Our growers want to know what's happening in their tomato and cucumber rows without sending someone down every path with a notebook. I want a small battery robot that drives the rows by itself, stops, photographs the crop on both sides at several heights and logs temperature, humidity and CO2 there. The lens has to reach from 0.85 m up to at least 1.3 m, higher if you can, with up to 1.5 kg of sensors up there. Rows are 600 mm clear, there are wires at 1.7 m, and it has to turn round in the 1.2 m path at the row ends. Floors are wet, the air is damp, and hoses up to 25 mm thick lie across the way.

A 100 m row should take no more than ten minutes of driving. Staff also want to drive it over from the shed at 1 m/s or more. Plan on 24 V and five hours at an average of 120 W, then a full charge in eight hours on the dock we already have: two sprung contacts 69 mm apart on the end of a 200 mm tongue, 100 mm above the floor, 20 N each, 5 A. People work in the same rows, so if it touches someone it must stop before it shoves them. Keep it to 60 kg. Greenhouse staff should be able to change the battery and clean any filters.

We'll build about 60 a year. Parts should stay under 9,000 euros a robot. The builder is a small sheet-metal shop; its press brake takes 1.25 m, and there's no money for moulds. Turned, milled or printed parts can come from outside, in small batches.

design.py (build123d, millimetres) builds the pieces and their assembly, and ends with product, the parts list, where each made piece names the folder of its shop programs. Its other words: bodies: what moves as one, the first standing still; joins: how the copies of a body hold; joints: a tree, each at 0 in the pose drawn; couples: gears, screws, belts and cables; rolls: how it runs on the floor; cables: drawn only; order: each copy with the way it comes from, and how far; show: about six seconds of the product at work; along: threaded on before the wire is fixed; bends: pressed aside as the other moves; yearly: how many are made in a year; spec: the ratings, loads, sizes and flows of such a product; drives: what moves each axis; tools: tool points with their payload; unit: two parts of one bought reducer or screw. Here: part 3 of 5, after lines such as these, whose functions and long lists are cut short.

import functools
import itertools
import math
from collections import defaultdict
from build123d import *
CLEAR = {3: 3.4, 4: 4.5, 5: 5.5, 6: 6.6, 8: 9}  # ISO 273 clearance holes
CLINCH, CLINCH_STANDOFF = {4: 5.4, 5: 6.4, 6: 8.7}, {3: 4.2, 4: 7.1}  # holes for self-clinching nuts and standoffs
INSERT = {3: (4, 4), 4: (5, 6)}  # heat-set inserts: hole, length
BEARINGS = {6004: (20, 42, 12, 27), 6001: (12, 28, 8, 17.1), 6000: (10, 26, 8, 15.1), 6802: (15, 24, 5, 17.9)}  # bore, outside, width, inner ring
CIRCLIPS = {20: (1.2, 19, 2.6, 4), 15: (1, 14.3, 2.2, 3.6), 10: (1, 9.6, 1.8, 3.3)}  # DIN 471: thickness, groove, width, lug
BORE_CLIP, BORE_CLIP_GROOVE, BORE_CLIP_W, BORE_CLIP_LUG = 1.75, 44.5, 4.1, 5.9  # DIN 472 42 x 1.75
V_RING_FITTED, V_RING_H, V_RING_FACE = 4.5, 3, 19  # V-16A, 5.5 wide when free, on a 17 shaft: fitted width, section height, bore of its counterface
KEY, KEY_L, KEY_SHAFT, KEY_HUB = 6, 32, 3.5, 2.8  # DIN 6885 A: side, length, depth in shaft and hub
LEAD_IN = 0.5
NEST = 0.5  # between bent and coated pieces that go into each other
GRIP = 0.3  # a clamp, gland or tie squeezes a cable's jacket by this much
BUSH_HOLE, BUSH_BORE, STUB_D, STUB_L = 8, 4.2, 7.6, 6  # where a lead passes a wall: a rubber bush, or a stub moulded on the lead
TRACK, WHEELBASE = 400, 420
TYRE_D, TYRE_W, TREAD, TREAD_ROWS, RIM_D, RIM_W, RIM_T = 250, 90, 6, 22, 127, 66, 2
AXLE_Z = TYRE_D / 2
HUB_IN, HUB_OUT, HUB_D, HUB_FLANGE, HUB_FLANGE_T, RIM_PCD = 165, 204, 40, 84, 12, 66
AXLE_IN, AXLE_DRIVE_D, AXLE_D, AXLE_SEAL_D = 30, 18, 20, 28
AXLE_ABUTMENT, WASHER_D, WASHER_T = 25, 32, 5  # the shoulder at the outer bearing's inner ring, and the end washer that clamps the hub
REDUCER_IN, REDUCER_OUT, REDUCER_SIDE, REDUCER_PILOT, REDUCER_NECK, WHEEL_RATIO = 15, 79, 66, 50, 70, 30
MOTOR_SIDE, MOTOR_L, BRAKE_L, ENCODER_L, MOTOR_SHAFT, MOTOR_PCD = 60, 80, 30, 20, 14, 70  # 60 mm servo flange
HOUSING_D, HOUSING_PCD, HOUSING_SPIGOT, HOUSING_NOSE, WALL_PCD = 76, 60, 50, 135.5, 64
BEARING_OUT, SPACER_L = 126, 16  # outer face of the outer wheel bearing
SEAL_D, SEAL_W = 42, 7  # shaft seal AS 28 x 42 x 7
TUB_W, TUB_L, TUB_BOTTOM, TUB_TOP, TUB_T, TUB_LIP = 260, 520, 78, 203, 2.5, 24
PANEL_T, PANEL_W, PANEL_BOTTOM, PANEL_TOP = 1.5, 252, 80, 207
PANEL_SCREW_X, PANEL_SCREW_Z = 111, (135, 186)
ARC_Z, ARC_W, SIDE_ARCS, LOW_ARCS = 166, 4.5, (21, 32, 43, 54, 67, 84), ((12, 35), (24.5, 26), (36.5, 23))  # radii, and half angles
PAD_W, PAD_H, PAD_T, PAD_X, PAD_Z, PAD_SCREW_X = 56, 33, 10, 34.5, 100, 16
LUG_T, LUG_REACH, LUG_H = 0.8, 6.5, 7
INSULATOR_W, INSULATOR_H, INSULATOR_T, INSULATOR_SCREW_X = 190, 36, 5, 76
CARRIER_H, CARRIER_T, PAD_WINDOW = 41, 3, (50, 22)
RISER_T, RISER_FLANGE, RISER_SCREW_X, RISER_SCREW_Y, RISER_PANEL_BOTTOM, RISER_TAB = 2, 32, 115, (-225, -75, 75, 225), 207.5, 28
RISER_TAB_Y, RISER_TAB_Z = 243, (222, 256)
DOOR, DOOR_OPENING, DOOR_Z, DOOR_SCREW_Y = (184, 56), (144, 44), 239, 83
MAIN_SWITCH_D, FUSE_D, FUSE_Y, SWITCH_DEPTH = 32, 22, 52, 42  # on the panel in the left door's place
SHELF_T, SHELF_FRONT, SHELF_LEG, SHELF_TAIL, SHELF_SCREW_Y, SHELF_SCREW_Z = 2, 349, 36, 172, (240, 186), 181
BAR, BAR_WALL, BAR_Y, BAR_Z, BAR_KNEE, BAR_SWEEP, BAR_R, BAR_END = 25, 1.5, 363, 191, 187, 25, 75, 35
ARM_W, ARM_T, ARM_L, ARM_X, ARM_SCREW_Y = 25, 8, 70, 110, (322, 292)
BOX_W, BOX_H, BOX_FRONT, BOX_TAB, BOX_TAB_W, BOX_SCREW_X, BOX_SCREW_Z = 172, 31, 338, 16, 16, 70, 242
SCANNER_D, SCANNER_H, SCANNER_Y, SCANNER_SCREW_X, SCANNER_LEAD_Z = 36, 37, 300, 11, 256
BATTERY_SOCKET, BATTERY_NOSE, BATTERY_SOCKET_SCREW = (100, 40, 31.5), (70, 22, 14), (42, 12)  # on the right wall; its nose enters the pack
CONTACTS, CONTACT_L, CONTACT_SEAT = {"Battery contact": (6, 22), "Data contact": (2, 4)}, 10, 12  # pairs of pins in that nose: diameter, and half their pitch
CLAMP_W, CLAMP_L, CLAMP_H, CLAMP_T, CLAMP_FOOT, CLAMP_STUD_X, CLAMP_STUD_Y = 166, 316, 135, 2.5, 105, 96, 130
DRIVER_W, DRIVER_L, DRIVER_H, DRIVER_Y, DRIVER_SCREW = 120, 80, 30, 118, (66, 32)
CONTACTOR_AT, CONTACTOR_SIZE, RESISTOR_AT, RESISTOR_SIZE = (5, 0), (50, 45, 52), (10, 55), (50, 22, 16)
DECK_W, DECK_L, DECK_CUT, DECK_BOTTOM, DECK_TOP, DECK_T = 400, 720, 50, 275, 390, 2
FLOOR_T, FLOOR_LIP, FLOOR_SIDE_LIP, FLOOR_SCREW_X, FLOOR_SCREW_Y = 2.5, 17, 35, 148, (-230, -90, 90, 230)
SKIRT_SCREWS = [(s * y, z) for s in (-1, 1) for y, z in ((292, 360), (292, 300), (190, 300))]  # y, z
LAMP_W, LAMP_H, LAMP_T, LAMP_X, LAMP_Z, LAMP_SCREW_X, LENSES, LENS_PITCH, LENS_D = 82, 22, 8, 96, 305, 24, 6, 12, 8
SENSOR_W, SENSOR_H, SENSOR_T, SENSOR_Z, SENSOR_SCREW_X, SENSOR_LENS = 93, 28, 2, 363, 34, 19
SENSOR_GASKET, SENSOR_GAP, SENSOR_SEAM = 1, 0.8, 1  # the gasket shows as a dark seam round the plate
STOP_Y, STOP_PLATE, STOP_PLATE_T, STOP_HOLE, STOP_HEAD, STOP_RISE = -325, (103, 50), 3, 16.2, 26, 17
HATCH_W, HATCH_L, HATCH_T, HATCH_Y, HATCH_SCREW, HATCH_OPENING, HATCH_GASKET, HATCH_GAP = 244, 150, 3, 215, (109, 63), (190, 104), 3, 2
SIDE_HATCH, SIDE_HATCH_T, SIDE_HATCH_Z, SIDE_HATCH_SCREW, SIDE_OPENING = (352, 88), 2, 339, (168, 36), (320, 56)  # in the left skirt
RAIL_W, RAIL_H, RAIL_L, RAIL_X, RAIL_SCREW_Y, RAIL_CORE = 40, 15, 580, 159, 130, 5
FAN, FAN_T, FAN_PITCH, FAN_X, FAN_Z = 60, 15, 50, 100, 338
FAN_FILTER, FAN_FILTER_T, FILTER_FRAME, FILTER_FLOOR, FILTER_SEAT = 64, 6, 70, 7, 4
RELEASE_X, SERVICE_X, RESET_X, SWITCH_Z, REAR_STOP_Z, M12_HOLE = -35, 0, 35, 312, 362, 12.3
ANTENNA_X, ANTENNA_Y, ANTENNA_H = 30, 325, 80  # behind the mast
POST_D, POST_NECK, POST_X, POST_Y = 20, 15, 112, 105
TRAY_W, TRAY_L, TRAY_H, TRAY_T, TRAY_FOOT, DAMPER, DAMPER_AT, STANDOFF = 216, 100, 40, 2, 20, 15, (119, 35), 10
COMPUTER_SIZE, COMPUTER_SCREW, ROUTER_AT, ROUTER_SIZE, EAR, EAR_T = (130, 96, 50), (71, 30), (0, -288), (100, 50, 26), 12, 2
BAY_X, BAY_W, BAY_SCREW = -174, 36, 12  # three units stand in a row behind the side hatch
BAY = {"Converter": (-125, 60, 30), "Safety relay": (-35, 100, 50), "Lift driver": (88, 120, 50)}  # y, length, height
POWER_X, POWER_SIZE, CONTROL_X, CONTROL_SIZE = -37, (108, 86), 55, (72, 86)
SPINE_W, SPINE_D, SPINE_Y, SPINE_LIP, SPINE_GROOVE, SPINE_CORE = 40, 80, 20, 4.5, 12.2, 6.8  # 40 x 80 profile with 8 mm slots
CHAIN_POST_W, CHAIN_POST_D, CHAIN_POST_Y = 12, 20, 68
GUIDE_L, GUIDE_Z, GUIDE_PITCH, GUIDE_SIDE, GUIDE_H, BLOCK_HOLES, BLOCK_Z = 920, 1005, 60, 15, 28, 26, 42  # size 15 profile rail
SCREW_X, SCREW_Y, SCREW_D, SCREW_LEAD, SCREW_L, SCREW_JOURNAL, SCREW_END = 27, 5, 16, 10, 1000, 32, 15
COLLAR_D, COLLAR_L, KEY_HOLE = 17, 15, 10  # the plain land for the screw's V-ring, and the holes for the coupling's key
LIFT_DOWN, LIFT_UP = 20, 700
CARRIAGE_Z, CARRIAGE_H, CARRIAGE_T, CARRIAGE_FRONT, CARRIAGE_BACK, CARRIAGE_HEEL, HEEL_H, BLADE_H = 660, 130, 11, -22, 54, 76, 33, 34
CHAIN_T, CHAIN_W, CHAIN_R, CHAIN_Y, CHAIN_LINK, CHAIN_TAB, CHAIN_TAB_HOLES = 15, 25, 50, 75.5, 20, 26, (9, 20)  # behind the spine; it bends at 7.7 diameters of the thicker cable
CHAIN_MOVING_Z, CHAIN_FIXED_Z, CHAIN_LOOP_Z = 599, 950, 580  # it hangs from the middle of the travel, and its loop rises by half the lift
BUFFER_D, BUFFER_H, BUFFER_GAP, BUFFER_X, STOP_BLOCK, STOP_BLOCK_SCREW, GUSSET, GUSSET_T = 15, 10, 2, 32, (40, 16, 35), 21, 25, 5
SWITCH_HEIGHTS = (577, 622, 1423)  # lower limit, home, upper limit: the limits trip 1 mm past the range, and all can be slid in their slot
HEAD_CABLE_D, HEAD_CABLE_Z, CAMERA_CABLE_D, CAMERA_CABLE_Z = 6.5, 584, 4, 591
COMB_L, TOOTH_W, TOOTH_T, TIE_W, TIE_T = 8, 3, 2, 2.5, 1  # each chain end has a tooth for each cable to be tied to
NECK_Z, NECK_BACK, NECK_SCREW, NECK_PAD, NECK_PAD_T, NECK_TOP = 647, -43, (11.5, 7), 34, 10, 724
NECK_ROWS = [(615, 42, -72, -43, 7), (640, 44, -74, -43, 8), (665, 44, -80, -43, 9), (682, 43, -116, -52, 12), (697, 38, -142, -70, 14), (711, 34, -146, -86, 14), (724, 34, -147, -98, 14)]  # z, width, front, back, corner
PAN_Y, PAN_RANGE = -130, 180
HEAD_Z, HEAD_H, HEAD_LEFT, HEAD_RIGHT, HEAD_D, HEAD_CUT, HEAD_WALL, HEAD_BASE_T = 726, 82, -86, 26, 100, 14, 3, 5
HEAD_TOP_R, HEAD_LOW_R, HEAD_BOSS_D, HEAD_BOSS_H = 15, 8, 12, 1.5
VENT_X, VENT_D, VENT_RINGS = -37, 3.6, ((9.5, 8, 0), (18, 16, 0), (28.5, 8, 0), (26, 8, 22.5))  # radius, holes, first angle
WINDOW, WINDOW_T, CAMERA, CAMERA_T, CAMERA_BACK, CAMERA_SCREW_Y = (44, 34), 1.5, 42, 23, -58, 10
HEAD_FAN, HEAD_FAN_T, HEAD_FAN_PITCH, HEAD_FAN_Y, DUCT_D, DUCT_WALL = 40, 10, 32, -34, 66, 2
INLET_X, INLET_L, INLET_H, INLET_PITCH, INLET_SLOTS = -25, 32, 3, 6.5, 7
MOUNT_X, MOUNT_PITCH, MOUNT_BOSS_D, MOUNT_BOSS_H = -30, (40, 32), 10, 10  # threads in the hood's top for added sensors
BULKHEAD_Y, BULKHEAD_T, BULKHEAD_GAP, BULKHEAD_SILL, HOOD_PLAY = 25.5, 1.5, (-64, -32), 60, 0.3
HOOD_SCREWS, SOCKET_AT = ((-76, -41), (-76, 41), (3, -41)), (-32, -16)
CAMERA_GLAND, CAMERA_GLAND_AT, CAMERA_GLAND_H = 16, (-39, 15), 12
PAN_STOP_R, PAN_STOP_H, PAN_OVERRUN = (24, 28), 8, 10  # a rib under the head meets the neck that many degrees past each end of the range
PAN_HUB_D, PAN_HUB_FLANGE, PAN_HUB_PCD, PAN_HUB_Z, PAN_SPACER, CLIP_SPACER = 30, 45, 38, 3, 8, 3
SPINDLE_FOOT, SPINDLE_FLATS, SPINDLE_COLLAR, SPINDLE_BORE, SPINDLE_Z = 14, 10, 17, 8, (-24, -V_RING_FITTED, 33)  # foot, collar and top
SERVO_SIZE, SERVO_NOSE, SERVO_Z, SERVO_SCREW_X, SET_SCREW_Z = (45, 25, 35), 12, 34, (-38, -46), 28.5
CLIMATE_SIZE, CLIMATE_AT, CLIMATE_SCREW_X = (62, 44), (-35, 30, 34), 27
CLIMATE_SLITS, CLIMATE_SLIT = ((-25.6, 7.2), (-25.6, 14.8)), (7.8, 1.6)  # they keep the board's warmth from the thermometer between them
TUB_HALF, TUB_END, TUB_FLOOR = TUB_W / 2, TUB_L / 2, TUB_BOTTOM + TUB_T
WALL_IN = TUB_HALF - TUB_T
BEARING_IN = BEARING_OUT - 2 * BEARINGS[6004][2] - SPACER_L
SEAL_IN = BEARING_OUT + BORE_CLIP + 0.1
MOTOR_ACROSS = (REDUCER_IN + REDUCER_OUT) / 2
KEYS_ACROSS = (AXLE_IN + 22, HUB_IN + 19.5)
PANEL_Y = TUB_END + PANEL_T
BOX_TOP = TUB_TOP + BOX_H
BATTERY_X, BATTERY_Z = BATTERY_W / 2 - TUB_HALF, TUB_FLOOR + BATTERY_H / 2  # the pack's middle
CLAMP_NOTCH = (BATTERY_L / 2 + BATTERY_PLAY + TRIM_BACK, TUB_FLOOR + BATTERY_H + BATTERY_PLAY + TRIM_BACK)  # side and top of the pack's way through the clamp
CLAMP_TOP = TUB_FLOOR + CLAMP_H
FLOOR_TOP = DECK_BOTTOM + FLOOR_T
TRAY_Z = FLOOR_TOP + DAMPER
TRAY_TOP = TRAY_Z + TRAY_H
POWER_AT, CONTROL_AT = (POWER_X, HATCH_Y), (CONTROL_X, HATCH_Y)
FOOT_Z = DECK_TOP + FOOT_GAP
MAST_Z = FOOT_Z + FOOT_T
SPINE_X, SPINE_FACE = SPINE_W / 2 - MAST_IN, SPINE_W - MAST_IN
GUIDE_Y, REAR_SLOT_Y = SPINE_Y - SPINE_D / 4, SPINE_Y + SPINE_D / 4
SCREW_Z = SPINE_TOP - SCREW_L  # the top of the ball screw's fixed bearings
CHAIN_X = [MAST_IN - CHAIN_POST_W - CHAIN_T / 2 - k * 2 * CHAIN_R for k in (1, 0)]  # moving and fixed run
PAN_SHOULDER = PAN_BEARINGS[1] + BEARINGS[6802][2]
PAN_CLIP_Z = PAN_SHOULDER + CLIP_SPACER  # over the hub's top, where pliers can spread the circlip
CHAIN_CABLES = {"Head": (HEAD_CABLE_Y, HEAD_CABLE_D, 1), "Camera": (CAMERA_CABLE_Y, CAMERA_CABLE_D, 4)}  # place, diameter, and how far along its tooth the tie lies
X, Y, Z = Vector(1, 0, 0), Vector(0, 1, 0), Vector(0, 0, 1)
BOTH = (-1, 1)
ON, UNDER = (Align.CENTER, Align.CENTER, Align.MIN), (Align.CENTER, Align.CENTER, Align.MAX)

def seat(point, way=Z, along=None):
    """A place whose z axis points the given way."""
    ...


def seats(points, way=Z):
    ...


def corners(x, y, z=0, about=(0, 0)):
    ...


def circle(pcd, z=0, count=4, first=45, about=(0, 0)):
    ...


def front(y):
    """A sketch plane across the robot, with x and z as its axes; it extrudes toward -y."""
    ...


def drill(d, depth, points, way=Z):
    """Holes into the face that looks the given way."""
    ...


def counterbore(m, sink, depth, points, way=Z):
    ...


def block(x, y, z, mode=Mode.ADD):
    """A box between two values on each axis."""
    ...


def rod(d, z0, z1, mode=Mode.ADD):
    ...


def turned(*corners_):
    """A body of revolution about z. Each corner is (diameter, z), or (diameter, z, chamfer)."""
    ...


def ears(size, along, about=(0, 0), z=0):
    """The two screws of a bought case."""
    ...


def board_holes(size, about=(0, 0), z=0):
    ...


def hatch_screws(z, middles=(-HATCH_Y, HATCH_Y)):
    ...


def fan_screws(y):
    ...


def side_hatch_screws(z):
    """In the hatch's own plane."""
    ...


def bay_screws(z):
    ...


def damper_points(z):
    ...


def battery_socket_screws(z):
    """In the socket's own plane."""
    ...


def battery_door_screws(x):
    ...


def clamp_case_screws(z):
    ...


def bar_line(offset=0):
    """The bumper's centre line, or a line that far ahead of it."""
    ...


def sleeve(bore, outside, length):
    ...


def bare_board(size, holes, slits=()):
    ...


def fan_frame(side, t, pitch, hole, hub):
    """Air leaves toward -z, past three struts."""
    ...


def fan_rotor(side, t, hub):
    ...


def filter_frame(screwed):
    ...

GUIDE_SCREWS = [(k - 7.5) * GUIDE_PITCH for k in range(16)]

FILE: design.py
def make_cable_chain():
    """Origin: on the floor, in the chain's middle plane."""
    (x0, x1), r = CHAIN_X, CHAIN_R
    with BuildLine(mode=Mode.PRIVATE) as line:
        Line((x0, CHAIN_MOVING_Z), (x0, CHAIN_LOOP_Z))
        ThreePointArc((x0, CHAIN_LOOP_Z), (x0 + r, CHAIN_LOOP_Z - r), (x1, CHAIN_LOOP_Z))
        Line((x1, CHAIN_LOOP_Z), (x1, CHAIN_FIXED_Z))
    path = line.wire()
    links = round(path.length / CHAIN_LINK)
    with BuildPart() as chain:
        with BuildSketch(Plane((x0, 0, CHAIN_MOVING_Z))):
            Rectangle(CHAIN_T, CHAIN_W)
            Rectangle(CHAIN_T - 4, CHAIN_W - 6, mode=Mode.SUBTRACT)
        sweep(path=Plane.XZ * path)
        with BuildSketch(front(0)):  # gaps between the links' cross bars
            with Locations(*[Location(path @ (k / links), math.degrees(math.atan2((path % (k / links)).Y, (path % (k / links)).X))) for k in range(1, links)]):
                Rectangle(8, CHAIN_T + 3)
        extrude(amount=CHAIN_W / 2 - 3, both=True, mode=Mode.SUBTRACT)
    return chain.part


def make_chain_end():
    """Origin: in the middle of the chain's end; its tab lies toward -x, and ends in a comb."""
    with BuildPart() as end:
        block((-CHAIN_T / 2, CHAIN_T / 2), (-CHAIN_W / 2, CHAIN_W / 2), (-4, 0))
        block((2 - CHAIN_T / 2, CHAIN_T / 2 - 2), (3 - CHAIN_W / 2, CHAIN_W / 2 - 3), (-4, 0), Mode.SUBTRACT)
        block((-CHAIN_T / 2, 2 - CHAIN_T / 2), (-CHAIN_W / 2, CHAIN_W / 2), (-CHAIN_TAB, 0))
        drill(CLEAR[4], 2, [(2 - CHAIN_T / 2, CHAIN_POST_Y - CHAIN_Y, -reach) for reach in CHAIN_TAB_HOLES], X)
        for y, d, _ in CHAIN_CABLES.values():
            across, tip = (y - TOOTH_W / 2, y + TOOTH_W / 2), -CHAIN_TAB - COMB_L
            block((-CHAIN_T / 2, -d / 2), across, (-CHAIN_TAB, TOOTH_T - CHAIN_TAB))
            block((-d / 2 - TOOTH_T, -d / 2), across, (tip, -CHAIN_TAB))
            block((-d / 2 - TOOTH_T - TIE_T, -d / 2), across, (tip, tip + 1))  # this nose keeps the tie on
    return end.part


def cable_tie(cable):
    """Drawn tight round a cable and its tooth, with its tail cut off. Origin: as the chain end's."""
    y, d, along = CHAIN_CABLES[cable]
    r, back = (d - GRIP) / 2, -d / 2 - TOOTH_T
    with BuildPart() as tie:
        with BuildSketch(Plane((0, y, -CHAIN_TAB - along))):
            for grow, mode in ((TIE_T, Mode.ADD), (0, Mode.SUBTRACT)):
                Circle(r + grow, mode=mode)
                Polygon((back - grow, -TOOTH_W / 2 - grow), (0, -r - grow), (0, r + grow), (back - grow, TOOTH_W / 2 + grow), align=None, mode=mode)
            with Locations((r + TIE_T / 2, 0)):
                Rectangle(4, 4, align=(Align.MIN, Align.CENTER))
        extrude(amount=-TIE_W)
    return tie.part


# ================================================================ neck and head
def make_neck_pad():
    """Screwed on the blade's end, outside the slot. z looks ahead."""
    with BuildPart() as pad:
        with BuildSketch():
            RectangleRounded(NECK_PAD, NECK_PAD, 3)
        extrude(amount=NECK_PAD_T)
        counterbore(5, 5.5, NECK_PAD_T, [(0, s * 9, NECK_PAD_T) for s in BOTH])
        drill(4, NECK_PAD_T, corners(*NECK_SCREW, NECK_PAD_T))
    return pad.part


def make_neck():
    """Flows from the pad up and forward to the pan axis. Origin: on the floor, in the robot's middle."""
    foot, collar = (HEAD_Z + z for z in SPINDLE_Z[:2])
    screws = [(x, z) for x, z, _ in corners(*NECK_SCREW, 0, (0, NECK_Z))]
    with BuildPart() as neck:
        for z, width, nose, back, corner in NECK_ROWS:
            with BuildSketch(Plane.XY.offset(z)):
                with Locations((0, (nose + back) / 2)):
                    RectangleRounded(width, back - nose, corner)
        loft()
        block((-30, 30), (NECK_BACK - 0.5, 0), (0, NECK_TOP), Mode.SUBTRACT)
        block((-11, 11), (PAN_Y - 20, PAN_Y), (NECK_TOP - 11, NECK_TOP))
        with BuildSketch(front(NECK_BACK)):
            with Locations((0, NECK_Z)):
                RectangleRounded(NECK_PAD + 0.6, NECK_PAD + 0.6, 3)
        extrude(amount=NECK_PAD_T, mode=Mode.SUBTRACT)
        drill(CLEAR[4], 50, [(x, NECK_BACK, z) for x, z in screws], Y)
        drill(7.6, 50, [(x, NECK_BACK - NECK_PAD_T - 12, z) for x, z in screws], Y)
        drill(27, NECK_TOP - collar, [(0, PAN_Y, NECK_TOP)])  # the V-ring stands on the floor of this recess
        with BuildSketch(Plane((0, PAN_Y, collar))):
            Circle(SPINDLE_FOOT / 2 + 0.1)
            Rectangle(SPINDLE_FLATS + 0.2, 20, mode=Mode.INTERSECT)
        extrude(amount=foot - collar, mode=Mode.SUBTRACT)
        drill(INSERT[4][0], INSERT[4][1] + 1.5, [(0, PAN_Y, foot)])
    return neck.part


def make_pan_spindle():
    (foot, collar, top), d, (clip, groove) = SPINDLE_Z, BEARINGS[6802][0], CIRCLIPS[15][:2]
    with BuildPart() as spindle:
        turned((CLEAR[4], foot), (SPINDLE_FOOT, foot, LEAD_IN), (SPINDLE_FOOT, collar), (SPINDLE_COLLAR, collar), (SPINDLE_COLLAR, PAN_HUB_Z), (d, PAN_HUB_Z),
               (d, PAN_CLIP_Z), (groove, PAN_CLIP_Z), (groove, PAN_CLIP_Z + clip + 0.1), (d, PAN_CLIP_Z + clip + 0.1), (d, top, LEAD_IN),
               (SPINDLE_BORE, top), (SPINDLE_BORE, foot + 20), (CLEAR[4], foot + 20))
        for side in BOTH:
            block((side * SPINDLE_FLATS / 2, side * 10), (-10, 10), (foot, collar), Mode.SUBTRACT)
        drill(3, d / 2, [(0, -d / 2, SET_SCREW_Z)], -Y)
    return spindle.part


def make_pan_hub():
    bore, top = BEARINGS[6802][1], PAN_SHOULDER + 2
    with BuildPart() as hub:
        turned((bore, PAN_HUB_Z, LEAD_IN), (PAN_HUB_D, PAN_HUB_Z, LEAD_IN), (PAN_HUB_D, HEAD_BASE_T), (PAN_HUB_FLANGE, HEAD_BASE_T), (PAN_HUB_FLANGE, HEAD_BASE_T + 4, LEAD_IN),
               (PAN_HUB_D, HEAD_BASE_T + 4), (PAN_HUB_D, top, LEAD_IN), (bore - 2, top), (bore - 2, PAN_SHOULDER), (bore, PAN_SHOULDER))
        drill(CLEAR[3], 4, circle(PAN_HUB_PCD, HEAD_BASE_T + 4))
    return hub.part


def inner_ring_spacer(length):
    return sleeve(BEARINGS[6802][0] + 0.2, 17.8, length)


def make_pan_spacer():
    return inner_ring_spacer(PAN_SPACER)


def make_clip_spacer():
    """Lies between the upper inner ring and the circlip, which so stands clear of all that turns."""
    return inner_ring_spacer(CLIP_SPACER)


def make_hub_spacer():
    return sleeve(21.2, BEARINGS[6802][1] - 0.2, PAN_SPACER)


def face_seal(shaft):
    """As fitted: stretched on the shaft, its lip bent back by the face at z = 0 and pressing on it."""
    bore, outside, back, lip = shaft - 0.6, shaft + 2 * V_RING_H, -V_RING_FITTED, 0.4
    with BuildPart() as ring:
        turned((bore, back), (outside, back), (outside, back + 2.1), (shaft + 2, back + 2.5), (outside, lip - 1), (outside, lip), (outside - 1, lip), (bore, back + 3.4))
    return ring.part


def make_v_ring():
    return face_seal(SPINDLE_COLLAR)


def make_screw_seal():
    return face_seal(COLLAR_D)


@functools.cache
def head_form(wall):
    """The head's outside, or the room that far inside it: round shoulders, and a cut corner at each end of its right side."""
    left, right, half, cut = HEAD_LEFT + wall, HEAD_RIGHT - wall, HEAD_D / 2 - wall, HEAD_CUT - wall / 2
    with BuildPart(mode=Mode.PRIVATE) as form:
        with BuildSketch(front(0)) as face:
            with Locations((left, 0)):
                Rectangle(right - left, HEAD_H - wall, align=Align.MIN)
            fillet(face.vertices().group_by(Axis.Y)[-1], HEAD_TOP_R - wall)
            if not wall:
                fillet(face.vertices().group_by(Axis.Y)[0], HEAD_LOW_R)
        extrude(amount=half, both=True)
        if not wall:
            fillet([e for f in form.faces().filter_by(Axis.Y) for e in f.edges()], 2.5)
        with BuildSketch():
            for s in BOTH:
                Polygon(*[(right - cut - 1, s * (half + 1)), (right + 1, s * (half - cut - 1)), (right + 1, s * (half + 1))][::s], align=None)
        extrude(amount=HEAD_H, mode=Mode.SUBTRACT)
    return form.part


def make_head_hood():
    middle = HEAD_H / 2
    with BuildPart() as hood:
        add(head_form(0))
        block((HEAD_LEFT, HEAD_RIGHT), (-HEAD_D, HEAD_D), (0, HEAD_BASE_T), Mode.SUBTRACT)
        add(head_form(HEAD_WALL), mode=Mode.SUBTRACT)
        with Locations(seat((HEAD_RIGHT - HEAD_CUT / 2, (HEAD_CUT - HEAD_D) / 2, middle), X - Y)):  # a round boss on the cut corner
            Cylinder(HEAD_BOSS_D / 2, HEAD_BOSS_H, align=ON)
        for x, y in HOOD_SCREWS:  # bosses
            block((x - 5, x + 5), (y - math.copysign(5, y), math.copysign(HEAD_D / 2 - HEAD_WALL, y)), (HEAD_BASE_T, HEAD_BASE_T + 10))
        drill(INSERT[3][0], 8, [(x, y, HEAD_BASE_T) for x, y in HOOD_SCREWS], -Z)
        vents = [(VENT_X, middle, 0)] + [p for r, count, first in VENT_RINGS for p in circle(2 * r, 0, count, first, (VENT_X, middle))]
        drill(VENT_D, HEAD_WALL, [(x, -HEAD_D / 2, z) for x, z, _ in vents], -Y)
        with BuildSketch(Plane.YZ.offset(INLET_X)):  # air slots that rise inward, so that spray runs back out
            with Locations((HEAD_D / 2, middle - HEAD_WALL)):
                with GridLocations(0, INLET_PITCH, 1, INLET_SLOTS):
                    Polygon((0, 0), (0, INLET_H), (-HEAD_WALL, INLET_H + HEAD_WALL), (-HEAD_WALL, HEAD_WALL), align=None)
        extrude(amount=INLET_L / 2, both=True, mode=Mode.SUBTRACT)
        add(seat((INLET_X, HEAD_D / 2, middle), Y, -X) * filter_frame(screwed=False))  # printed on, for the deck's mat and grille
        with Locations(*[(x, y, z - 1) for x, y, z in MOUNT_POINTS]):  # blind bosses under the top
            Cylinder(MOUNT_BOSS_D / 2, MOUNT_BOSS_H - 1, align=UNDER)
        drill(INSERT[4][0], INSERT[4][1] + 1.5, MOUNT_POINTS)
        for grow, depth in ((0.6, WINDOW_T), (-7, HEAD_WALL)):  # the camera's window
            with BuildSketch(Plane.YZ.offset(HEAD_LEFT)):
                with Locations((0, middle)):
                    RectangleRounded(WINDOW[0] + grow, WINDOW[1] + grow, 5 + grow / 2)
            extrude(amount=depth, mode=Mode.SUBTRACT)
    return hood.part


MOUNT_POINTS = corners(MOUNT_PITCH[0] / 2, MOUNT_PITCH[1] / 2, HEAD_H, (MOUNT_X, 0))
HEAD_FAN_SCREWS = [(VENT_X + s * HEAD_FAN_PITCH / 2, HEAD_FAN_Y, (HEAD_H - HEAD_FAN_PITCH) / 2) for s in BOTH]
HEAD_FAN_LEAD = (VENT_X - 13, HEAD_FAN_Y, HEAD_H / 2 + 18)
CLIMATE_SCREWS = [(CLIMATE_AT[0] + s * CLIMATE_SCREW_X, *CLIMATE_AT[1:]) for s in BOTH]


def make_head_base():
    """The head's floor, with uprights for camera and servo, a duct from the fan to the round vent, and a bulkhead before the climate board."""
    t, middle, room = HEAD_BASE_T, HEAD_H / 2, HEAD_D / 2 - HEAD_WALL - HOOD_PLAY
    with BuildPart() as base:
        add(head_form(0))
        block((HEAD_LEFT, HEAD_RIGHT), (-HEAD_D, HEAD_D), (t, HEAD_H), Mode.SUBTRACT)
        with BuildSketch():  # the pan's stop: each end lies flat on a side of the neck
            Circle(PAN_STOP_R[1])
            Circle(PAN_STOP_R[0], mode=Mode.SUBTRACT)
            apex, slant = -NECK_ROWS[-1][1] / 2 / math.cos(math.radians(PAN_OVERRUN)), PAN_STOP_R[1] * math.tan(math.radians(PAN_OVERRUN))
            Polygon((apex, 0), (apex - slant, PAN_STOP_R[1]), (-2 * PAN_STOP_R[1], 0), (apex - slant, -PAN_STOP_R[1]), align=None, mode=Mode.INTERSECT)
        extrude(amount=-PAN_STOP_H)
        block((CAMERA_BACK, CAMERA_BACK + 4), (-15, 15), (t, middle + 6))
        block((CAMERA_BACK, SERVO_SCREW_X[0] + 4.5), (-4.5, 4.5), (t, SERVO_Z))
        with BuildSketch(front(HEAD_FAN_Y + DUCT_WALL)):
            with Locations((VENT_X, middle)):
                Circle(DUCT_D / 2)
                Rectangle(HEAD_FAN, middle - t, align=(Align.CENTER, Align.MAX))
        extrude(amount=room + HEAD_FAN_Y + DUCT_WALL)
        for x, y, z in HEAD_FAN_SCREWS:
            block((x - 4, x + 4), (y, y + 7), (t, z + 4))
        drill(DUCT_D - 2 * DUCT_WALL, room + HEAD_FAN_Y, [(VENT_X, -room, middle)], -Y)
        drill(HEAD_FAN - 3, 7, [(VENT_X, HEAD_FAN_Y, middle)], -Y)
        drill(5, DUCT_WALL, [HEAD_FAN_LEAD], -Y)
        with BuildSketch(front(BULKHEAD_Y)) as bulkhead:
            with Locations((HEAD_LEFT + HEAD_WALL + HOOD_PLAY, t)):
                Rectangle(HEAD_RIGHT - HEAD_LEFT - 2 * (HEAD_WALL + HOOD_PLAY), HEAD_H - HEAD_WALL - HOOD_PLAY - t, align=Align.MIN)
            fillet(bulkhead.vertices().group_by(Axis.Y)[-1], HEAD_TOP_R - HEAD_WALL)
            with Locations((BULKHEAD_GAP[0], BULKHEAD_SILL)):
                Rectangle(BULKHEAD_GAP[1] - BULKHEAD_GAP[0], HEAD_H, align=Align.MIN, mode=Mode.SUBTRACT)
        extrude(amount=-BULKHEAD_T)
        for x, y, z in CLIMATE_SCREWS:
            block((x - 4, x + 4), (y - 7, y), (t, z + 4))
        block((-66, -8), (room, room - 2), (t, t + 2.5))  # this lip and the duct locate the hood
        drill(2.5, t, [(INLET_X, room - 5, t)])  # drain
        drill(PAN_HUB_D + 0.3, t - PAN_HUB_Z, [(0, 0, t)])
        drill(BEARINGS[6802][1] - 2.5, 1, [(0, 0, PAN_HUB_Z)])
        drill(V_RING_FACE, t, [(0, 0, t)])
        drill(M12_HOLE, t, [(*SOCKET_AT, t)])
        drill(CAMERA_GLAND + 0.3, t, [(*CAMERA_GLAND_AT, t)])  # the camera's plug passes
        drill(CLEAR[3], t, [(x, y, t) for x, y in HOOD_SCREWS])
        drill(CLEAR[3], 4, [(CAMERA_BACK, s * CAMERA_SCREW_Y, middle) for s in BOTH], -X)
        drill(INSERT[3][0], t, circle(PAN_HUB_PCD, t))
        drill(INSERT[3][0], 7, [(x, 0, SERVO_Z) for x in SERVO_SCREW_X])
        drill(INSERT[3][0], 7, HEAD_FAN_SCREWS, -Y)
        drill(INSERT[3][0], 7, CLIMATE_SCREWS, Y)
    return base.part


def make_window():
    with BuildPart() as window:
        with BuildSketch():
            RectangleRounded(*WINDOW, 5)
        extrude(amount=WINDOW_T)
    return window.part


def make_head_camera():
    """A colour and depth camera. Origin: its back; z looks out."""
    with BuildPart() as camera:
        Box(CAMERA, CAMERA, CAMERA_T, align=ON)
        fillet(camera.edges().filter_by(Axis.Z), 8)
        drill(10, 1.5, [(s * 9, 0, CAMERA_T) for s in BOTH])
        drill(3, 5.5, [(s * CAMERA_SCREW_Y, 0, 0) for s in BOTH], -Z)
    return camera.part


def make_pan_servo():
    length, width, high = SERVO_SIZE
    with BuildPart() as servo:
        block((SERVO_NOSE - length, SERVO_NOSE), (-width / 2, width / 2), (SERVO_Z, SERVO_Z + high))
        fillet(servo.edges().filter_by(Axis.Z), 3)
        block((SERVO_SCREW_X[1] - 4, 0), (-5, 5), (SERVO_Z, SERVO_Z + 3))
        drill(CLEAR[3], 3, [(x, 0, SERVO_Z + 3) for x in SERVO_SCREW_X])
        rod(SPINDLE_BORE + 0.2, SERVO_Z, SERVO_Z + 5, Mode.SUBTRACT)
        rod(18.2, SERVO_Z + 3, SERVO_Z + 8, Mode.SUBTRACT)
    return servo.part


def make_pan_servo_output():
    with BuildPart() as output:
        rod(SPINDLE_BORE - 0.02, SERVO_Z - 10, SERVO_Z + 4)
        rod(18, SERVO_Z + 3.1, SERVO_Z + 7.9)
        block((-4, 4), (-4, -3), (SERVO_Z - 10, SERVO_Z - 1), Mode.SUBTRACT)  # flat for the set screw
    return output.part


def make_head_fan():
    return fan_frame(HEAD_FAN, HEAD_FAN_T, HEAD_FAN_PITCH, 3.5, 21)


def make_head_fan_rotor():
    return fan_rotor(HEAD_FAN, HEAD_FAN_T, 21)


def make_climate_board():  # temperature, humidity and carbon dioxide
    return bare_board(CLIMATE_SIZE, [(s * CLIMATE_SCREW_X, 0) for s in BOTH], CLIMATE_SLITS)


def make_head_socket():
    """An M12 panel socket. Origin: on the head's underside; z points down."""
    with BuildPart() as socket:
        turned((0, -HEAD_BASE_T - 6), (12, -HEAD_BASE_T - 6), (12, 0), (15, 0), (15, 2), (12, 2), (12, 8), (0, 8))
    return socket.part


def make_head_plug():
    with BuildPart() as plug:
        turned((12, 2.5), (14.5, 2.5, LEAD_IN), (14.5, 12, LEAD_IN), (12, 12), (11, 20), (8, 28), (0, 28), (0, 8), (12, 8))
    return plug.part


def make_camera_gland():
    """Split, so that the camera's plug passes; its rubber insert grips the cable as it is screwed in. Origin: on the head's underside; z points down."""
    m, low = CAMERA_GLAND, -2 * HEAD_BASE_T
    with BuildPart() as body:
        turned((0, low), (m, low, 0.7), (m, 0), (m + 2, 0), (m + 2, CAMERA_GLAND_H, 3), (0, CAMERA_GLAND_H))
        with BuildSketch():
            RegularPolygon((m + 4) / 2, 6, major_radius=False)
        extrude(amount=5)
        rod(CAMERA_CABLE_D - GRIP, 0, CAMERA_GLAND_H, Mode.SUBTRACT)
        rod(m - 5, low, 0, Mode.SUBTRACT)
    return body.part


def make_panel_grommet():
    hole, wall = BUSH_HOLE, PANEL_T
    with BuildPart() as grommet:
        turned((BUSH_BORE, -2), (hole + 3, -2, 1), (hole + 3, 0), (hole, 0), (hole, wall), (hole + 1.4, wall), (hole - 0.5, wall + 2), (BUSH_BORE, wall + 2))
    return grommet.part


# ================================================================ standard parts
def hex_socket(across, top, depth):
    with BuildSketch(Plane.XY.offset(top), mode=Mode.PRIVATE) as recess:
        RegularPolygon(across / 2, 6, major_radius=False)
    extrude(recess.sketch, amount=-depth, mode=Mode.SUBTRACT)


def socket_screw(m, length):
    """ISO 4762."""
    head, key = {3: (5.5, 2.5), 4: (7, 3), 5: (8.5, 4), 6: (10, 5), 8: (13, 6)}[m]
    with BuildPart() as screw:
        turned((0, -length), (m, -length, 0.1 * m), (m, 0), (head, 0), (head, m, 0.1 * m), (0, m))
        hex_socket(key, m, 0.55 * m)
    return screw.part


def button_screw(m, length):
    """ISO 7380."""
    head, high, key = {3: (5.7, 1.65, 2), 4: (7.6, 2.2, 2.5), 5: (9.5, 2.75, 3), 6: (10.5, 3.3, 4)}[m]
    with BuildPart() as screw:
        with BuildSketch(Plane.XZ):
            with BuildLine():
                Polyline((0.4 * m, high), (0, high), (0, -length), (0.4 * m, -length), (m / 2, 0.1 * m - length), (m / 2, 0), (head / 2, 0), (head / 2, 0.15 * high))
                RadiusArc((head / 2, 0.15 * high), (0.4 * m, high), -0.7 * head)
            make_face()
        revolve(axis=Axis.Z)
        hex_socket(key, high, 0.6 * high)
    return screw.part


def hex_nut(m, across, high):
    with BuildPart() as nut:
        with BuildSketch():
            RegularPolygon(across / 2, 6, major_radius=False)
            Circle(m / 2, mode=Mode.SUBTRACT)
        extrude(amount=high)
    return nut.part


def lock_nut(m):
    """ISO 10511, with its nylon ring."""
    across, hexagon, high = {4: (7, 3.2, 5), 5: (8, 4.7, 6.2)}[m]
    with BuildPart() as nut:
        add(hex_nut(m, across, hexagon))
        turned((m, hexagon), (across - 0.5, hexagon), (across - 0.5, high, 0.5), (m, high))
    return nut.part


def wheel_bolt():
    """ISO 4017 M8 x 16."""
    with BuildPart() as bolt:
        with BuildSketch():
            RegularPolygon(6.5, 6, major_radius=False)
        extrude(amount=5.3)
        turned((0, -16), (8, -16, 0.6), (8, 0), (0, 0))
    return bolt.part


def set_screw():
    """ISO 4026 M3 x 4."""
    with BuildPart() as screw:
        turned((0, -4), (3, -4, 0.35), (3, 0), (0, 0))
        hex_socket(1.5, 0, 1.5)
    return screw.part


def clinch_nut(m):
    body, high = {4: (7.9, 2), 5: (8.7, 2), 6: (11, 4)}[m]
    with BuildPart() as nut:
        turned((m, -0.9), (CLINCH[m], -0.9), (CLINCH[m], 0), (body, 0), (body, high), (m, high))
    return nut.part


def clinch_stud(m, length):
    with BuildPart() as stud:
        turned((0, 0), (m, 0), (m, length, 0.6), (0, length))
    return stud.part


def insert(m):
    hole, length = INSERT[m]
    with BuildPart() as bush:
        turned((m, -length), (hole, -length), (hole, 0), (m, 0))
    return bush.part


def dowel(d, length):
    with BuildPart() as pin:
        turned((0, 0), (d, 0, 0.4), (d, length, 0.4), (0, length))
    return pin.part


def inner_ring(number):
    bore, _, width, ring = BEARINGS[number]
    with BuildPart() as inner:
        turned((bore, 0, 0.3), (ring, 0), (ring, width), (bore, width, 0.3))
    return inner.part


def outer_ring(number):
    """With its balls and seals."""
    _, outside, width, ring = BEARINGS[number]
    lip = outside - (ring - BEARINGS[number][0])
    with BuildPart() as outer:
        turned((ring + 0.1, 0.3), (lip, 0.3), (lip, 0), (outside, 0, 0.3), (outside, width, 0.3), (lip, width), (lip, width - 0.3), (ring + 0.1, width - 0.3))
    return outer.part


def circlip(shaft):
    t, groove, width, lug = CIRCLIPS[shaft]
    with BuildPart() as clip:
        with BuildSketch():
            with Locations((0, 0.2 * width)):
                Circle(groove / 2 + 0.8 * width)
            with Locations((0, -0.3 * groove)):
                Rectangle(3 * lug, groove, align=(Align.CENTER, Align.MAX))
            Circle(groove / 2 + lug, mode=Mode.INTERSECT)
            Circle(groove / 2, mode=Mode.SUBTRACT)
            Rectangle(0.9 * lug, groove + lug, align=(Align.CENTER, Align.MAX), mode=Mode.SUBTRACT)
        extrude(amount=t)
    return clip.part


def make_bore_circlip():
    outer = BORE_CLIP_GROOVE / 2
    with BuildPart() as clip:
        with BuildSketch():
            Circle(outer)
            with Locations((0, -0.2 * BORE_CLIP_W)):
                Circle(outer - 0.8 * BORE_CLIP_W, mode=Mode.SUBTRACT)
            with Locations((0, BORE_CLIP_LUG - outer)):
                Rectangle(3 * BORE_CLIP_LUG, BORE_CLIP_LUG, align=(Align.CENTER, Align.MAX))
            Circle(outer, mode=Mode.INTERSECT)
            Rectangle(1.2 * BORE_CLIP_LUG, 2 * outer, align=(Align.CENTER, Align.MAX), mode=Mode.SUBTRACT)
        extrude(amount=BORE_CLIP)
    return clip.part


# ================================================================ where the copies go, what holds them, and in what order
PLACE, COPIES = {}, defaultdict(list)  # each copy's place; each piece's copies
JOINS, ORDER = [], []


def put(piece, *places):
    """Adds copies of a piece and gives their names."""
    names = [f"{piece}-{len(COPIES[piece]) + k + 1}" for k in range(len(places))]
    COPIES[piece] += names
    PLACE.update(zip(names, places))
    return names


def copies(piece, shape):
    return [PLACE[name] * shape for name in COPIES[piece]]


def join(names, host, how):
    JOINS.extend([name, host[0], how] for name in names)
    return names


def numbers(vector):
    return [round(v, 3) + 0.0 for v in Vector(vector)]


def step(names, way=None, travel=40, path=None):
    if path:
        return [{"put": names, "path": [numbers(move) for move in path]}]
    return [{"put": names, "from": numbers(way), "travel": travel} if way else {"put": names}]


def axially(names, travel=30):
    """Steps for fasteners and other pieces that come in along their own axes."""
    ways = defaultdict(list)
    for name in names:
        ways[tuple(numbers(PLACE[name].z_axis.direction))].append(name)
    return [s for way, same in ways.items() for s in step(same, way, travel)]


def pushed_on(names, travel):
    """Steps for pieces that are pushed home along their own axes."""
    return [s for name in names for s in step([name], -PLACE[name].z_axis.direction, travel)]


def group(name, steps, way=None, travel=40, path=None):
    """Built on the bench, then put in as one."""
    return [{"group": name, "steps": steps}, *step(["@" + name], way, travel, path)]


def screws(size, points, way=Z, frame=Location()):
    return put(size, *[frame * at for at in seats(points, way)])


def clinch(m, host, points, way, frame=Location()):
    return join(screws(f"Clinch nut M{m}", points, way, frame), host, "press")


def grommet(host, place):
    """Pushed in along the place's z axis."""
    return step(join(put("Panel grommet", place), host, "snap"), -place.z_axis.direction)


def mounted(piece, at, m, panel, knob=None):
    """A unit in one hole of a panel, and its nut behind."""
    return axially(put(piece, at) + (put(knob, at) if knob else []), 50) + axially(screws(f"Nut M{m}", [(0, 0, -panel)], -Z, at), 50)


def bearing(number, *places):
    """Pairs of inner and outer ring."""
    return [put(f"Bearing {number} inner ring", at) + put(f"Bearing {number} outer ring", at) for at in places]


ENDS = {"front": Location(), "rear": Rot(0, 0, 180)}
WHEELS = {f"{end} {side} wheel": (sx, sy * WHEELBASE / 2) for end, sy in (("front", -1), ("rear", 1)) for side, sx in (("left", -1), ("right", 1))}
BODIES = {"frame": []}

# ---------------------------------------------------------------- tub
tub = put("Tub", Pos(0, 0, TUB_BOTTOM))
members = join(put("Cross member", *[end * Pos(0, -TUB_END, 0) for end in ENDS.values()]), tub, "weld")  # MIG fillets, from inside
ORDER += step(tub) + step(members[:1], -Y) + step(members[1:], Y)
for s in BOTH:  # nuts and studs are pressed in after the coat
    for member, inward in zip(members, (Y, -Y)):
        nuts = clinch(5, [member], [(s * PANEL_SCREW_X, -inward.Y * (TUB_END - TUB_T), z) for z in (PAD_Z, *PANEL_SCREW_Z)], inward)
        ORDER += step(nuts, path=[10 * inward, -40 * s * X, 130 * Z])
    ORDER += step(clinch(5, tub, [(s * RISER_SCREW_X, y, TUB_TOP - TUB_T) for y in RISER_SCREW_Y], -Z), path=[-10 * Z, -40 * s * X, 40 * Z])
    ORDER += step(clinch(6, tub, [(s * WALL_IN, e * y, SHELF_SCREW_Z) for e in BOTH for y in SHELF_SCREW_Y], -s * X), path=[-50 * s * X, 50 * Z])
ORDER += step(clinch(5, tub, battery_door_screws(-WALL_IN), X), path=[50 * X, 50 * Z])
ORDER += step(join(screws("Clinch stud", corners(CLAMP_STUD_X, CLAMP_STUD_Y, TUB_BOTTOM)), tub, "press"), -Z)

# ---------------------------------------------------------------- wheel drives
WHEEL_DRIVES, axle_steps, wheel_steps = {}, [], []

for name, (sx, y) in WHEELS.items():
    out, axle_at = sx * X, seat((0, y, AXLE_Z), sx * X, sx * Y)
    motor_at = axle_at * seat((0, REDUCER_NECK, MOTOR_ACROSS), Y, X)
    reducer, output, pinion = put("Reducer", axle_at), put("Reducer output", axle_at), put("Reducer input", motor_at)
    motor, rotor, brake, encoder = (put(part, motor_at) for part in ("Wheel motor", "Wheel rotor", "Wheel brake", "Wheel encoder"))
    housing, axle, hub = (put(part, axle_at) for part in ("Bearing housing", "Axle", "Wheel hub"))
    inboard, outboard = bearing(6004, axle_at * Pos(0, 0, BEARING_IN), axle_at * Pos(0, 0, BEARING_OUT - BEARINGS[6004][2]))
    join([inboard[0], outboard[0]], axle, "press")  # the outer rings stand still under the load, and slide into the housing by hand
    spacer = put("Axle spacer", axle_at * Pos(0, 0, BEARING_IN + BEARINGS[6004][2]))
    outer_spacer = put("Housing spacer", PLACE[spacer[0]])
    clip = join(put("Circlip 20", axle_at * Pos(0, 0, BEARING_IN - CIRCLIPS[20][0])), axle, "snap")
    keys = put("Key", *[axle_at * seat((0, d / 2 - KEY_SHAFT, across), Y, Z) for d, across in zip((AXLE_DRIVE_D, AXLE_D), KEYS_ACROSS)])
    bore_clip = join(put("Bore circlip", axle_at * Pos(0, 0, BEARING_OUT)), housing, "snap")
    seal = join(put("Lip seal", axle_at * seat((0, 0, SEAL_IN + SEAL_W), -Z)), housing, "press")
    washer = put("Axle washer", axle_at * Pos(0, 0, HUB_OUT))
    end_screw = screws("Screw M8x20", [(0, 0, HUB_OUT + WASHER_T)], Z, axle_at)
    join(end_screw, axle, "glue")  # thread lock
    wheel_at = seat((sx * TRACK / 2, y, AXLE_Z), X, Y)
    rim, tyre = put("Rim", axle_at * Pos(0, 0, TRACK / 2)), put("Tyre", wheel_at)
    bolts = screws("Wheel bolt", circle(RIM_PCD, TRACK / 2 + RIM_T), Z, axle_at)
    BODIES[name] = output + axle + inboard[:1] + outboard[:1] + spacer + clip + keys + hub + washer + end_screw + rim + tyre + bolts
    BODIES[name + " rotor"] = rotor + pinion
    WHEEL_DRIVES[name] = {"by": motor + rotor, "gears": pinion + output, "tyre": tyre[0]}
    ORDER += group(name + " drive", step(reducer + output + pinion) + step(motor + rotor + brake + encoder, Z) + axially(screws("Screw M5x16", circle(MOTOR_PCD, 8), Z, motor_at))
                   + step(housing, out) + axially(screws("Screw M5x50", circle(HOUSING_PCD, WALL_IN - 6, first=0), Z, axle_at), 60),
                   path=[-10 * out, 10 * Z, -y / 2 * Y, -22 * out, 130 * Z])
    ORDER += axially(screws("Screw M6x16", circle(WALL_PCD, TUB_HALF), Z, axle_at))
    axle_steps += group(name + " axle", step(axle) + step(outboard, -out, 100) + step(spacer + outer_spacer, -out, 90) + step(inboard, -out, 75) + step(clip, -out, 60) + step(keys[:1], Z), out, 115)
    axle_steps += step(bore_clip, out, 85) + step(seal, out, 85)
    wheel_steps += step(keys[1:], Z, 10) + step(hub, out, 45) + step(washer, out) + axially(end_screw) + step(rim + tyre, out, 70) + axially(bolts)
ORDER += axle_steps

# ---------------------------------------------------------------- the battery's bay, and the wheel drivers
battery_socket_at = seat((WALL_IN, 0, BATTERY_Z), -X, Y)
pins = [name for piece, (_, x) in CONTACTS.items() for name in screws(piece, [(s * x, 0, BATTERY_SOCKET[2] + BATTERY_NOSE[2]) for s in BOTH], Z, battery_socket_at)]
ORDER += step(put("Battery socket", battery_socket_at) + pins, path=[-40 * X, 100 * Z]) + axially(screws("Button screw M4x8", battery_socket_screws(-TUB_T), -Z, battery_socket_at))
clamp = put("Battery clamp", Pos(0, 0, CLAMP_TOP))
trims = []
for x in (s * (CLAMP_W - CLAMP_T) / 2 for s in BOTH):
    trims += put("Edge trim", seat((x, 0, CLAMP_NOTCH[1]), Z, X), *[seat((x, e * CLAMP_NOTCH[0], BATTERY_Z), e * Y, X) for e in BOTH])
cases = put("Wheel driver", *[end * Pos(0, -DRIVER_Y, CLAMP_TOP) for end in ENDS.values()]) + put("Brake resistor", Pos(*RESISTOR_AT, CLAMP_TOP)) + put("Contactor", Pos(*CONTACTOR_AT, CLAMP_TOP))
ORDER += group("battery clamp", step(clamp) + axially(clinch(4, clamp, clamp_case_screws(CLAMP_TOP - CLAMP_T), -Z)) + pushed_on(join(trims, clamp, "clamp"), 15), Z, 260)
ORDER += axially(screws("Lock nut M5", corners(CLAMP_STUD_X, CLAMP_STUD_Y, TUB_FLOOR + CLAMP_T)))
ORDER += step(cases, Z) + axially(screws("Button screw M4x8", clamp_case_screws(CLAMP_TOP + EAR_T)))

# ---------------------------------------------------------------- riser, end panels, charging pads, bumpers and scanners
door_steps = []
for (name, end), cover in zip(ENDS.items(), ("Riser door", "Switch panel")):
    side = put("Riser side", end * Pos(TUB_HALF, 0, TUB_TOP))
    nuts = clinch(4, side, [(TUB_HALF - RISER_T, s * DOOR_SCREW_Y, DOOR_Z) for s in BOTH], -X, end)
    ORDER += group(name + " riser side", step(side) + axially(nuts), Z)
    ORDER += axially(screws("Button screw M5x8", [(RISER_SCREW_X, y, TUB_TOP + RISER_T) for y in RISER_SCREW_Y], Z, end))
    door_at = end * seat((TUB_HALF, 0, DOOR_Z), X, Y)
    door = put(cover, door_at)
    if cover == "Switch panel":
        at = [door_at * Pos(y, 0, PANEL_T) for y in (0, FUSE_Y, -FUSE_Y)]
        units = mounted("Main switch", at[0], MAIN_SWITCH_D, PANEL_T, "Main knob") + mounted("Fuse holder", at[1], FUSE_D, PANEL_T) + mounted("Logic fuse holder", at[2], FUSE_D, PANEL_T)
    door_steps += group("switch panel", step(door) + units, -X, 60) if cover == "Switch panel" else axially(door)
    door_steps += axially(screws("Button screw M4x6", [(s * DOOR_SCREW_Y, 0, PANEL_T) for s in BOTH], Z, door_at))
for name, end in ENDS.items():
    ahead = -Y if name == "front" else Y
    riser = put("Riser panel", end * Pos(0, -TUB_END, 0))
    tabs = [(s, [(s * TUB_HALF, -RISER_TAB_Y, z) for z in RISER_TAB_Z]) for s in BOTH]
    nuts = [n for s, points in tabs for n in clinch(4, riser, [(x - s * (RISER_T + PANEL_T), y, z) for x, y, z in points], -s * X, end)]
    nuts += clinch(4, riser, [(s * BOX_SCREW_X, PANEL_T - TUB_END, BOX_SCREW_Z) for s in BOTH], Y, end)
    ORDER += group(name + " riser panel", step(riser) + axially(nuts) + grommet(riser, end * seat((0, -TUB_END, SCANNER_LEAD_Z), Y)), ahead)
    ORDER += axially([n for s, points in tabs for n in screws("Button screw M4x6", points, s * X, end)])
    panel = put(f"{name.title()} panel", end * Pos(0, -TUB_END, 0))
    ORDER += group(name + " panel", step(panel) + grommet(panel, end * seat((0, -PANEL_Y, ARC_Z), Y)), ahead)
    heights = PANEL_SCREW_Z if name == "front" else (PAD_Z, *PANEL_SCREW_Z)
    ORDER += axially(screws("Button screw M5x8", [(s * PANEL_SCREW_X, -PANEL_Y, z) for s in BOTH for z in heights], -Y, end))
    bar = put("Bumper bar", end * Pos(0, -BAR_Y, BAR_Z))
    arms = join(put("Bumper arm", *[end * Pos(s * ARM_X, BAR / 2 - BAR_Y, TUB_TOP - SHELF_T) for s in BOTH]), bar, "weld")  # MIG fillets
    line = bar_line()
    plugs = join(put("Tube plug", *[PLACE[bar[0]] * seat(line @ k, (line % k) * (2 * k - 1), Z) for k in (0, 1)]), bar, "press")
    edge = join(put("Safety edge", PLACE[bar[0]]), bar, "glue")
    shelf = put("Bumper shelf", end * Pos(0, 0, TUB_TOP))
    arm_screws = screws("Button screw M6x10", [(s * ARM_X, -y, TUB_TOP) for s in BOTH for y in ARM_SCREW_Y], Z, end)
    ORDER += group(name + " bumper", step(bar) + step(arms, -ahead) + axially(plugs) + step(edge, ahead) + grommet(bar, end * seat((0, BAR / 2 - BAR_Y, BAR_Z), -Y))
                   + step(shelf, Z, 45) + axially(arm_screws), ahead, 100)
    ORDER += axially([n for s in BOTH for n in screws("Button screw M6x10", [(s * (TUB_HALF + NEST + SHELF_T), -y, SHELF_SCREW_Z) for y in SHELF_SCREW_Y], s * X, end)])
    # A row is too narrow to turn in, so a second scanner looks astern
    ORDER += group(name + " scanner box", step(put("Scanner box", end * Pos(0, 0, BOX_TOP))) + step(put("Scanner", end * Pos(0, -SCANNER_Y, BOX_TOP)), Z)
                   + axially(screws("Button screw M3x6", [(s * SCANNER_SCREW_X, -SCANNER_Y, BOX_TOP - PANEL_T) for s in BOTH], -Z, end)), Z, 50)
    ORDER += axially(screws("Button screw M4x6", [(s * BOX_SCREW_X, -TUB_END - PANEL_T, BOX_SCREW_Z) for s in BOTH], -Y, end))

pads_at = seat((0, -PANEL_Y, PAD_Z), -Y, X)
carrier, insulator = put("Pad carrier", pads_at), put("Pad insulator", pads_at * Pos(0, 0, CARRIER_T))
pads = put("Charging pad", *[pads_at * Pos(s * PAD_X, 0, CARRIER_T + INSULATOR_T) for s in BOTH])
lugs = put("Pad lug", *[pads_at * seat((s * PAD_X, 0, CARRIER_T + INSULATOR_T), -Z, -s * X) for s in BOTH])
ORDER += group("charging contacts", step(carrier) + axially(clinch(4, carrier, [(k * INSULATOR_SCREW_X, 0, 0) for k in (-1, 0, 1)], -Z, pads_at)) + step(insulator, -Y)
               + axially(screws("Bright screw M4x10", [(k * INSULATOR_SCREW_X, 0, CARRIER_T + INSULATOR_T) for k in (-1, 0, 1)], Z, pads_at)) + step(pads, -Y)
               + axially(screws("Button screw M4x10", [(s * PAD_X + k * PAD_SCREW_X, 0, CARRIER_T) for s in BOTH for k in BOTH], -Z, pads_at))
               + axially(lugs) + axially(put("Button screw M4x6", *[PLACE[lug] * Pos(0, 0, LUG_T) for lug in lugs])), -Y)
ORDER += axially(screws("Button screw M5x10", [(s * PANEL_SCREW_X, 0, CARRIER_T) for s in BOTH], Z, pads_at))
ORDER += door_steps

# ---------------------------------------------------------------- deck floor and electronics
floor = put("Deck floor", Pos(0, 0, DECK_BOTTOM))
skirt = {s: [(s * DECK_W / 2, y, z) for y, z in SKIRT_SCREWS] for s in BOTH}
floor_points = [(s * FLOOR_SCREW_X, y) for s in BOTH for y in FLOOR_SCREW_Y]
nuts = clinch(4, floor, ears(ROUTER_SIZE, X, ROUTER_AT, DECK_BOTTOM), -Z) + clinch(6, floor, [(x, y, FLOOR_TOP) for x, y in floor_points], Z)
nuts += [n for s in BOTH for n in clinch(4, floor, [(x - s * (DECK_T + NEST + FLOOR_T), y, z) for x, y, z in skirt[s]], -s * X)]
ORDER += group("deck floor", step(floor) + axially(nuts)
               + step(put("Mast post", *seats(corners(POST_X, POST_Y, FLOOR_TOP))) + put("Damper", *seats(damper_points(FLOOR_TOP))), Z)
               + axially(screws("Screw M8x16", corners(POST_X, POST_Y, DECK_BOTTOM), -Z) + screws("Lock nut M4", damper_points(DECK_BOTTOM), -Z)), Z, 70)
# From outside, so that the deck can be lifted off if a drive has to be repaired.
ORDER += axially(screws("Button screw M6x10", [(x, y, DECK_BOTTOM - RISER_T) for x, y in floor_points], -Z))
ORDER += step(put("Router", Pos(*ROUTER_AT, FLOOR_TOP)) + [name for piece, (y, *_) in BAY.items() for name in put(piece, Pos(BAY_X, y, FLOOR_TOP))], Z)
ORDER += axially(screws("Button screw M4x8", ears(ROUTER_SIZE, X, ROUTER_AT, FLOOR_TOP + EAR_T)), 120)
ORDER += axially(screws("Button screw M4x8", bay_screws(DECK_BOTTOM), -Z))  # from below, so that these units come out through the side hatch
computer_tray, board_tray = (put("Electronics tray", Pos(0, s * HATCH_Y, TRAY_Z)) for s in BOTH)
board_points = board_holes(POWER_SIZE, POWER_AT, TRAY_TOP - TRAY_T) + board_holes(CONTROL_SIZE, CONTROL_AT, TRAY_TOP - TRAY_T)
ORDER += group("computer tray", step(computer_tray) + axially(clinch(4, computer_tray, corners(*COMPUTER_SCREW, TRAY_TOP - TRAY_T, (0, -HATCH_Y)), -Z)), Z, 110)
ORDER += group("board tray", step(board_tray) + step(join(screws("Standoff", board_points), board_tray, "press"), -Z), Z, 110)
ORDER += axially(screws("Lock nut M4", damper_points(TRAY_Z + TRAY_T)))

# ---------------------------------------------------------------- deck shell
shell, nose, tail = put("Deck shell", Pos(0, 0, DECK_TOP)), -DECK_L / 2, DECK_L / 2
front_skirt, rear_skirt = (join(put(piece, Location()), shell, "weld") for piece in ("Front skirt", "Rear skirt"))  # TIG all along, dressed before the coat
side_at = seat((-DECK_W / 2, 0, SIDE_HATCH_Z), -X, Y)
bench = step(shell) + step(front_skirt, -Y) + step(rear_skirt, Y) + axially(clinch(6, shell, corners(RAIL_X, RAIL_SCREW_Y, DECK_TOP - DECK_T), -Z))
bench += step(join(screws("Hatch standoff", hatch_screws(DECK_TOP - DECK_T)), shell, "press"), -Z)
bench += step(join(screws("Hatch standoff", side_hatch_screws(-DECK_T), Z, side_at), shell, "press"), X)
# Both fans blow filtered air into the deck; it leaves through the floor's windows and the slots of riser and tub. The mats are changed from outside, without tools.
filters_at = []
for s in BOTH:
    lamp_at = seat((s * LAMP_X, nose, LAMP_Z), -Y, X)
    lenses = put("Lamp lens", *[lamp_at * Pos((k - (LENSES - 1) / 2) * LENS_PITCH, 0, LAMP_T - 2) for k in range(LENSES)])
    bench += step(put("Lamp", lamp_at) + lenses, -Y) + axially(screws("Screw M3x8", [(k * LAMP_SCREW_X, 0, -DECK_T) for k in BOTH], -Z, lamp_at))
    fan_at = seat((s * FAN_X, tail - DECK_T - FAN_T, FAN_Z), Y, -X)
    filters_at.append(seat((s * FAN_X, tail, FAN_Z), Y, -X))
    bench += step(put("Deck fan", fan_at) + put("Deck fan rotor", fan_at), -Y) + axially(put("Filter frame", filters_at[-1]))
    bench += mounted("Antenna", Pos(s * ANTENNA_X, ANTENNA_Y, DECK_TOP), 12, DECK_T)
bench += axially(screws("Bright screw M4x30", fan_screws(tail + FILTER_SEAT), Y)) + axially(screws("Lock nut M4", fan_screws(tail - DECK_T - FAN_T), -Y))
for at, frame in zip(filters_at, COPIES["Filter frame"]):
    bench += axially(put("Filter mat", at)) + axially(join(put("Fan grille", at), [frame], "snap"))
sensor_at = seat((0, nose, SENSOR_Z), -Y, X)
bench += step(put("Driving camera", sensor_at * Pos(0, 0, -DECK_T)), Y) + step(put("Sensor gasket", sensor_at), -Y) + step(put("Sensor plate", sensor_at * Pos(0, 0, SENSOR_GAP)), -Y)
bench += axially(screws("Button screw M4x10", [(s * SENSOR_SCREW_X, 0, SENSOR_GAP + SENSOR_T) for s in BOTH], Z, sensor_at))
bench += step(join(put("Stop plate", Pos(0, STOP_Y, DECK_TOP)), shell, "glue"), Z)  # bedded in sealant
bench += mounted("Stop switch", Pos(0, STOP_Y, DECK_TOP + STOP_PLATE_T), 16, STOP_PLATE_T + DECK_T, "Stop button")
bench += mounted("Stop switch", seat((0, tail, REAR_STOP_Z), Y, X), 16, DECK_T, "Stop button")  # a row is too narrow to walk round the robot, so each end has one
for piece, x, m, knob in (("Release switch", RELEASE_X, 16, "Release button"), ("Service socket", SERVICE_X, 12, None), ("Reset switch", RESET_X, 16, "Reset button")):
    bench += mounted(piece, seat((x, tail, SWITCH_Z), Y, X), m, DECK_T, knob)
ORDER += group("deck shell", bench, Z, 130) + axially([n for s in BOTH for n in screws("Bright screw M4x8", skirt[s], s * X)])
ORDER += step(put("Deck rail", *[Pos(s * RAIL_X, 0, DECK_TOP) for s in BOTH]), Z) + axially(screws("Screw M6x25", corners(RAIL_X, RAIL_SCREW_Y, DECK_TOP + RAIL_H)))
ORDER += step(join(put("Foot gasket", Pos(0, 0, DECK_TOP)) + put("Hatch gasket", *[Pos(0, s * HATCH_Y, DECK_TOP) for s in BOTH]), shell, "glue"), Z)
ORDER += axially(join(put("Side gasket", side_at), shell, "glue"))

# ---------------------------------------------------------------- mast
SCREW_AXIS = (SCREW_X, SCREW_Y)
screw_at, motor_at = Pos(*SCREW_AXIS, SCREW_Z), Pos(*SCREW_AXIS, FOOT_Z)
rail_at = seat((SPINE_FACE, GUIDE_Y, GUIDE_Z), X, Z)
buffer_seats = [Pos(SPINE_FACE, REAR_SLOT_Y, CARRIAGE_Z + way * (CARRIAGE_H / 2 + travel + BUFFER_GAP + BUFFER_H)) * Rot(90 + 90 * way, 0, 0) for way, travel in ((-1, LIFT_DOWN), (1, LIFT_UP))]
stop_points = [(at * Pos(STOP_BLOCK[0], 0, -STOP_BLOCK_SCREW)).position for at in buffer_seats]
gusset_points = [(SPINE_FACE + GUSSET_T, y, MAST_Z + 17) for y in (GUIDE_Y, REAR_SLOT_Y)]
rail_points = [(SPINE_FACE + GUIDE_SIDE - 5.3, GUIDE_Y, GUIDE_Z + z) for z in GUIDE_SCREWS]
switch_points = [(SPINE_FACE + 6, REAR_SLOT_Y, z) for z in SWITCH_HEIGHTS]
slot_nuts = [n for m, points in ((4, rail_points + switch_points), (6, gusset_points + stop_points))
             for n in put(f"Slot nut M{m}", *[seat((SPINE_FACE - SPINE_LIP, y, z), X, Z) for _, y, z in points])]
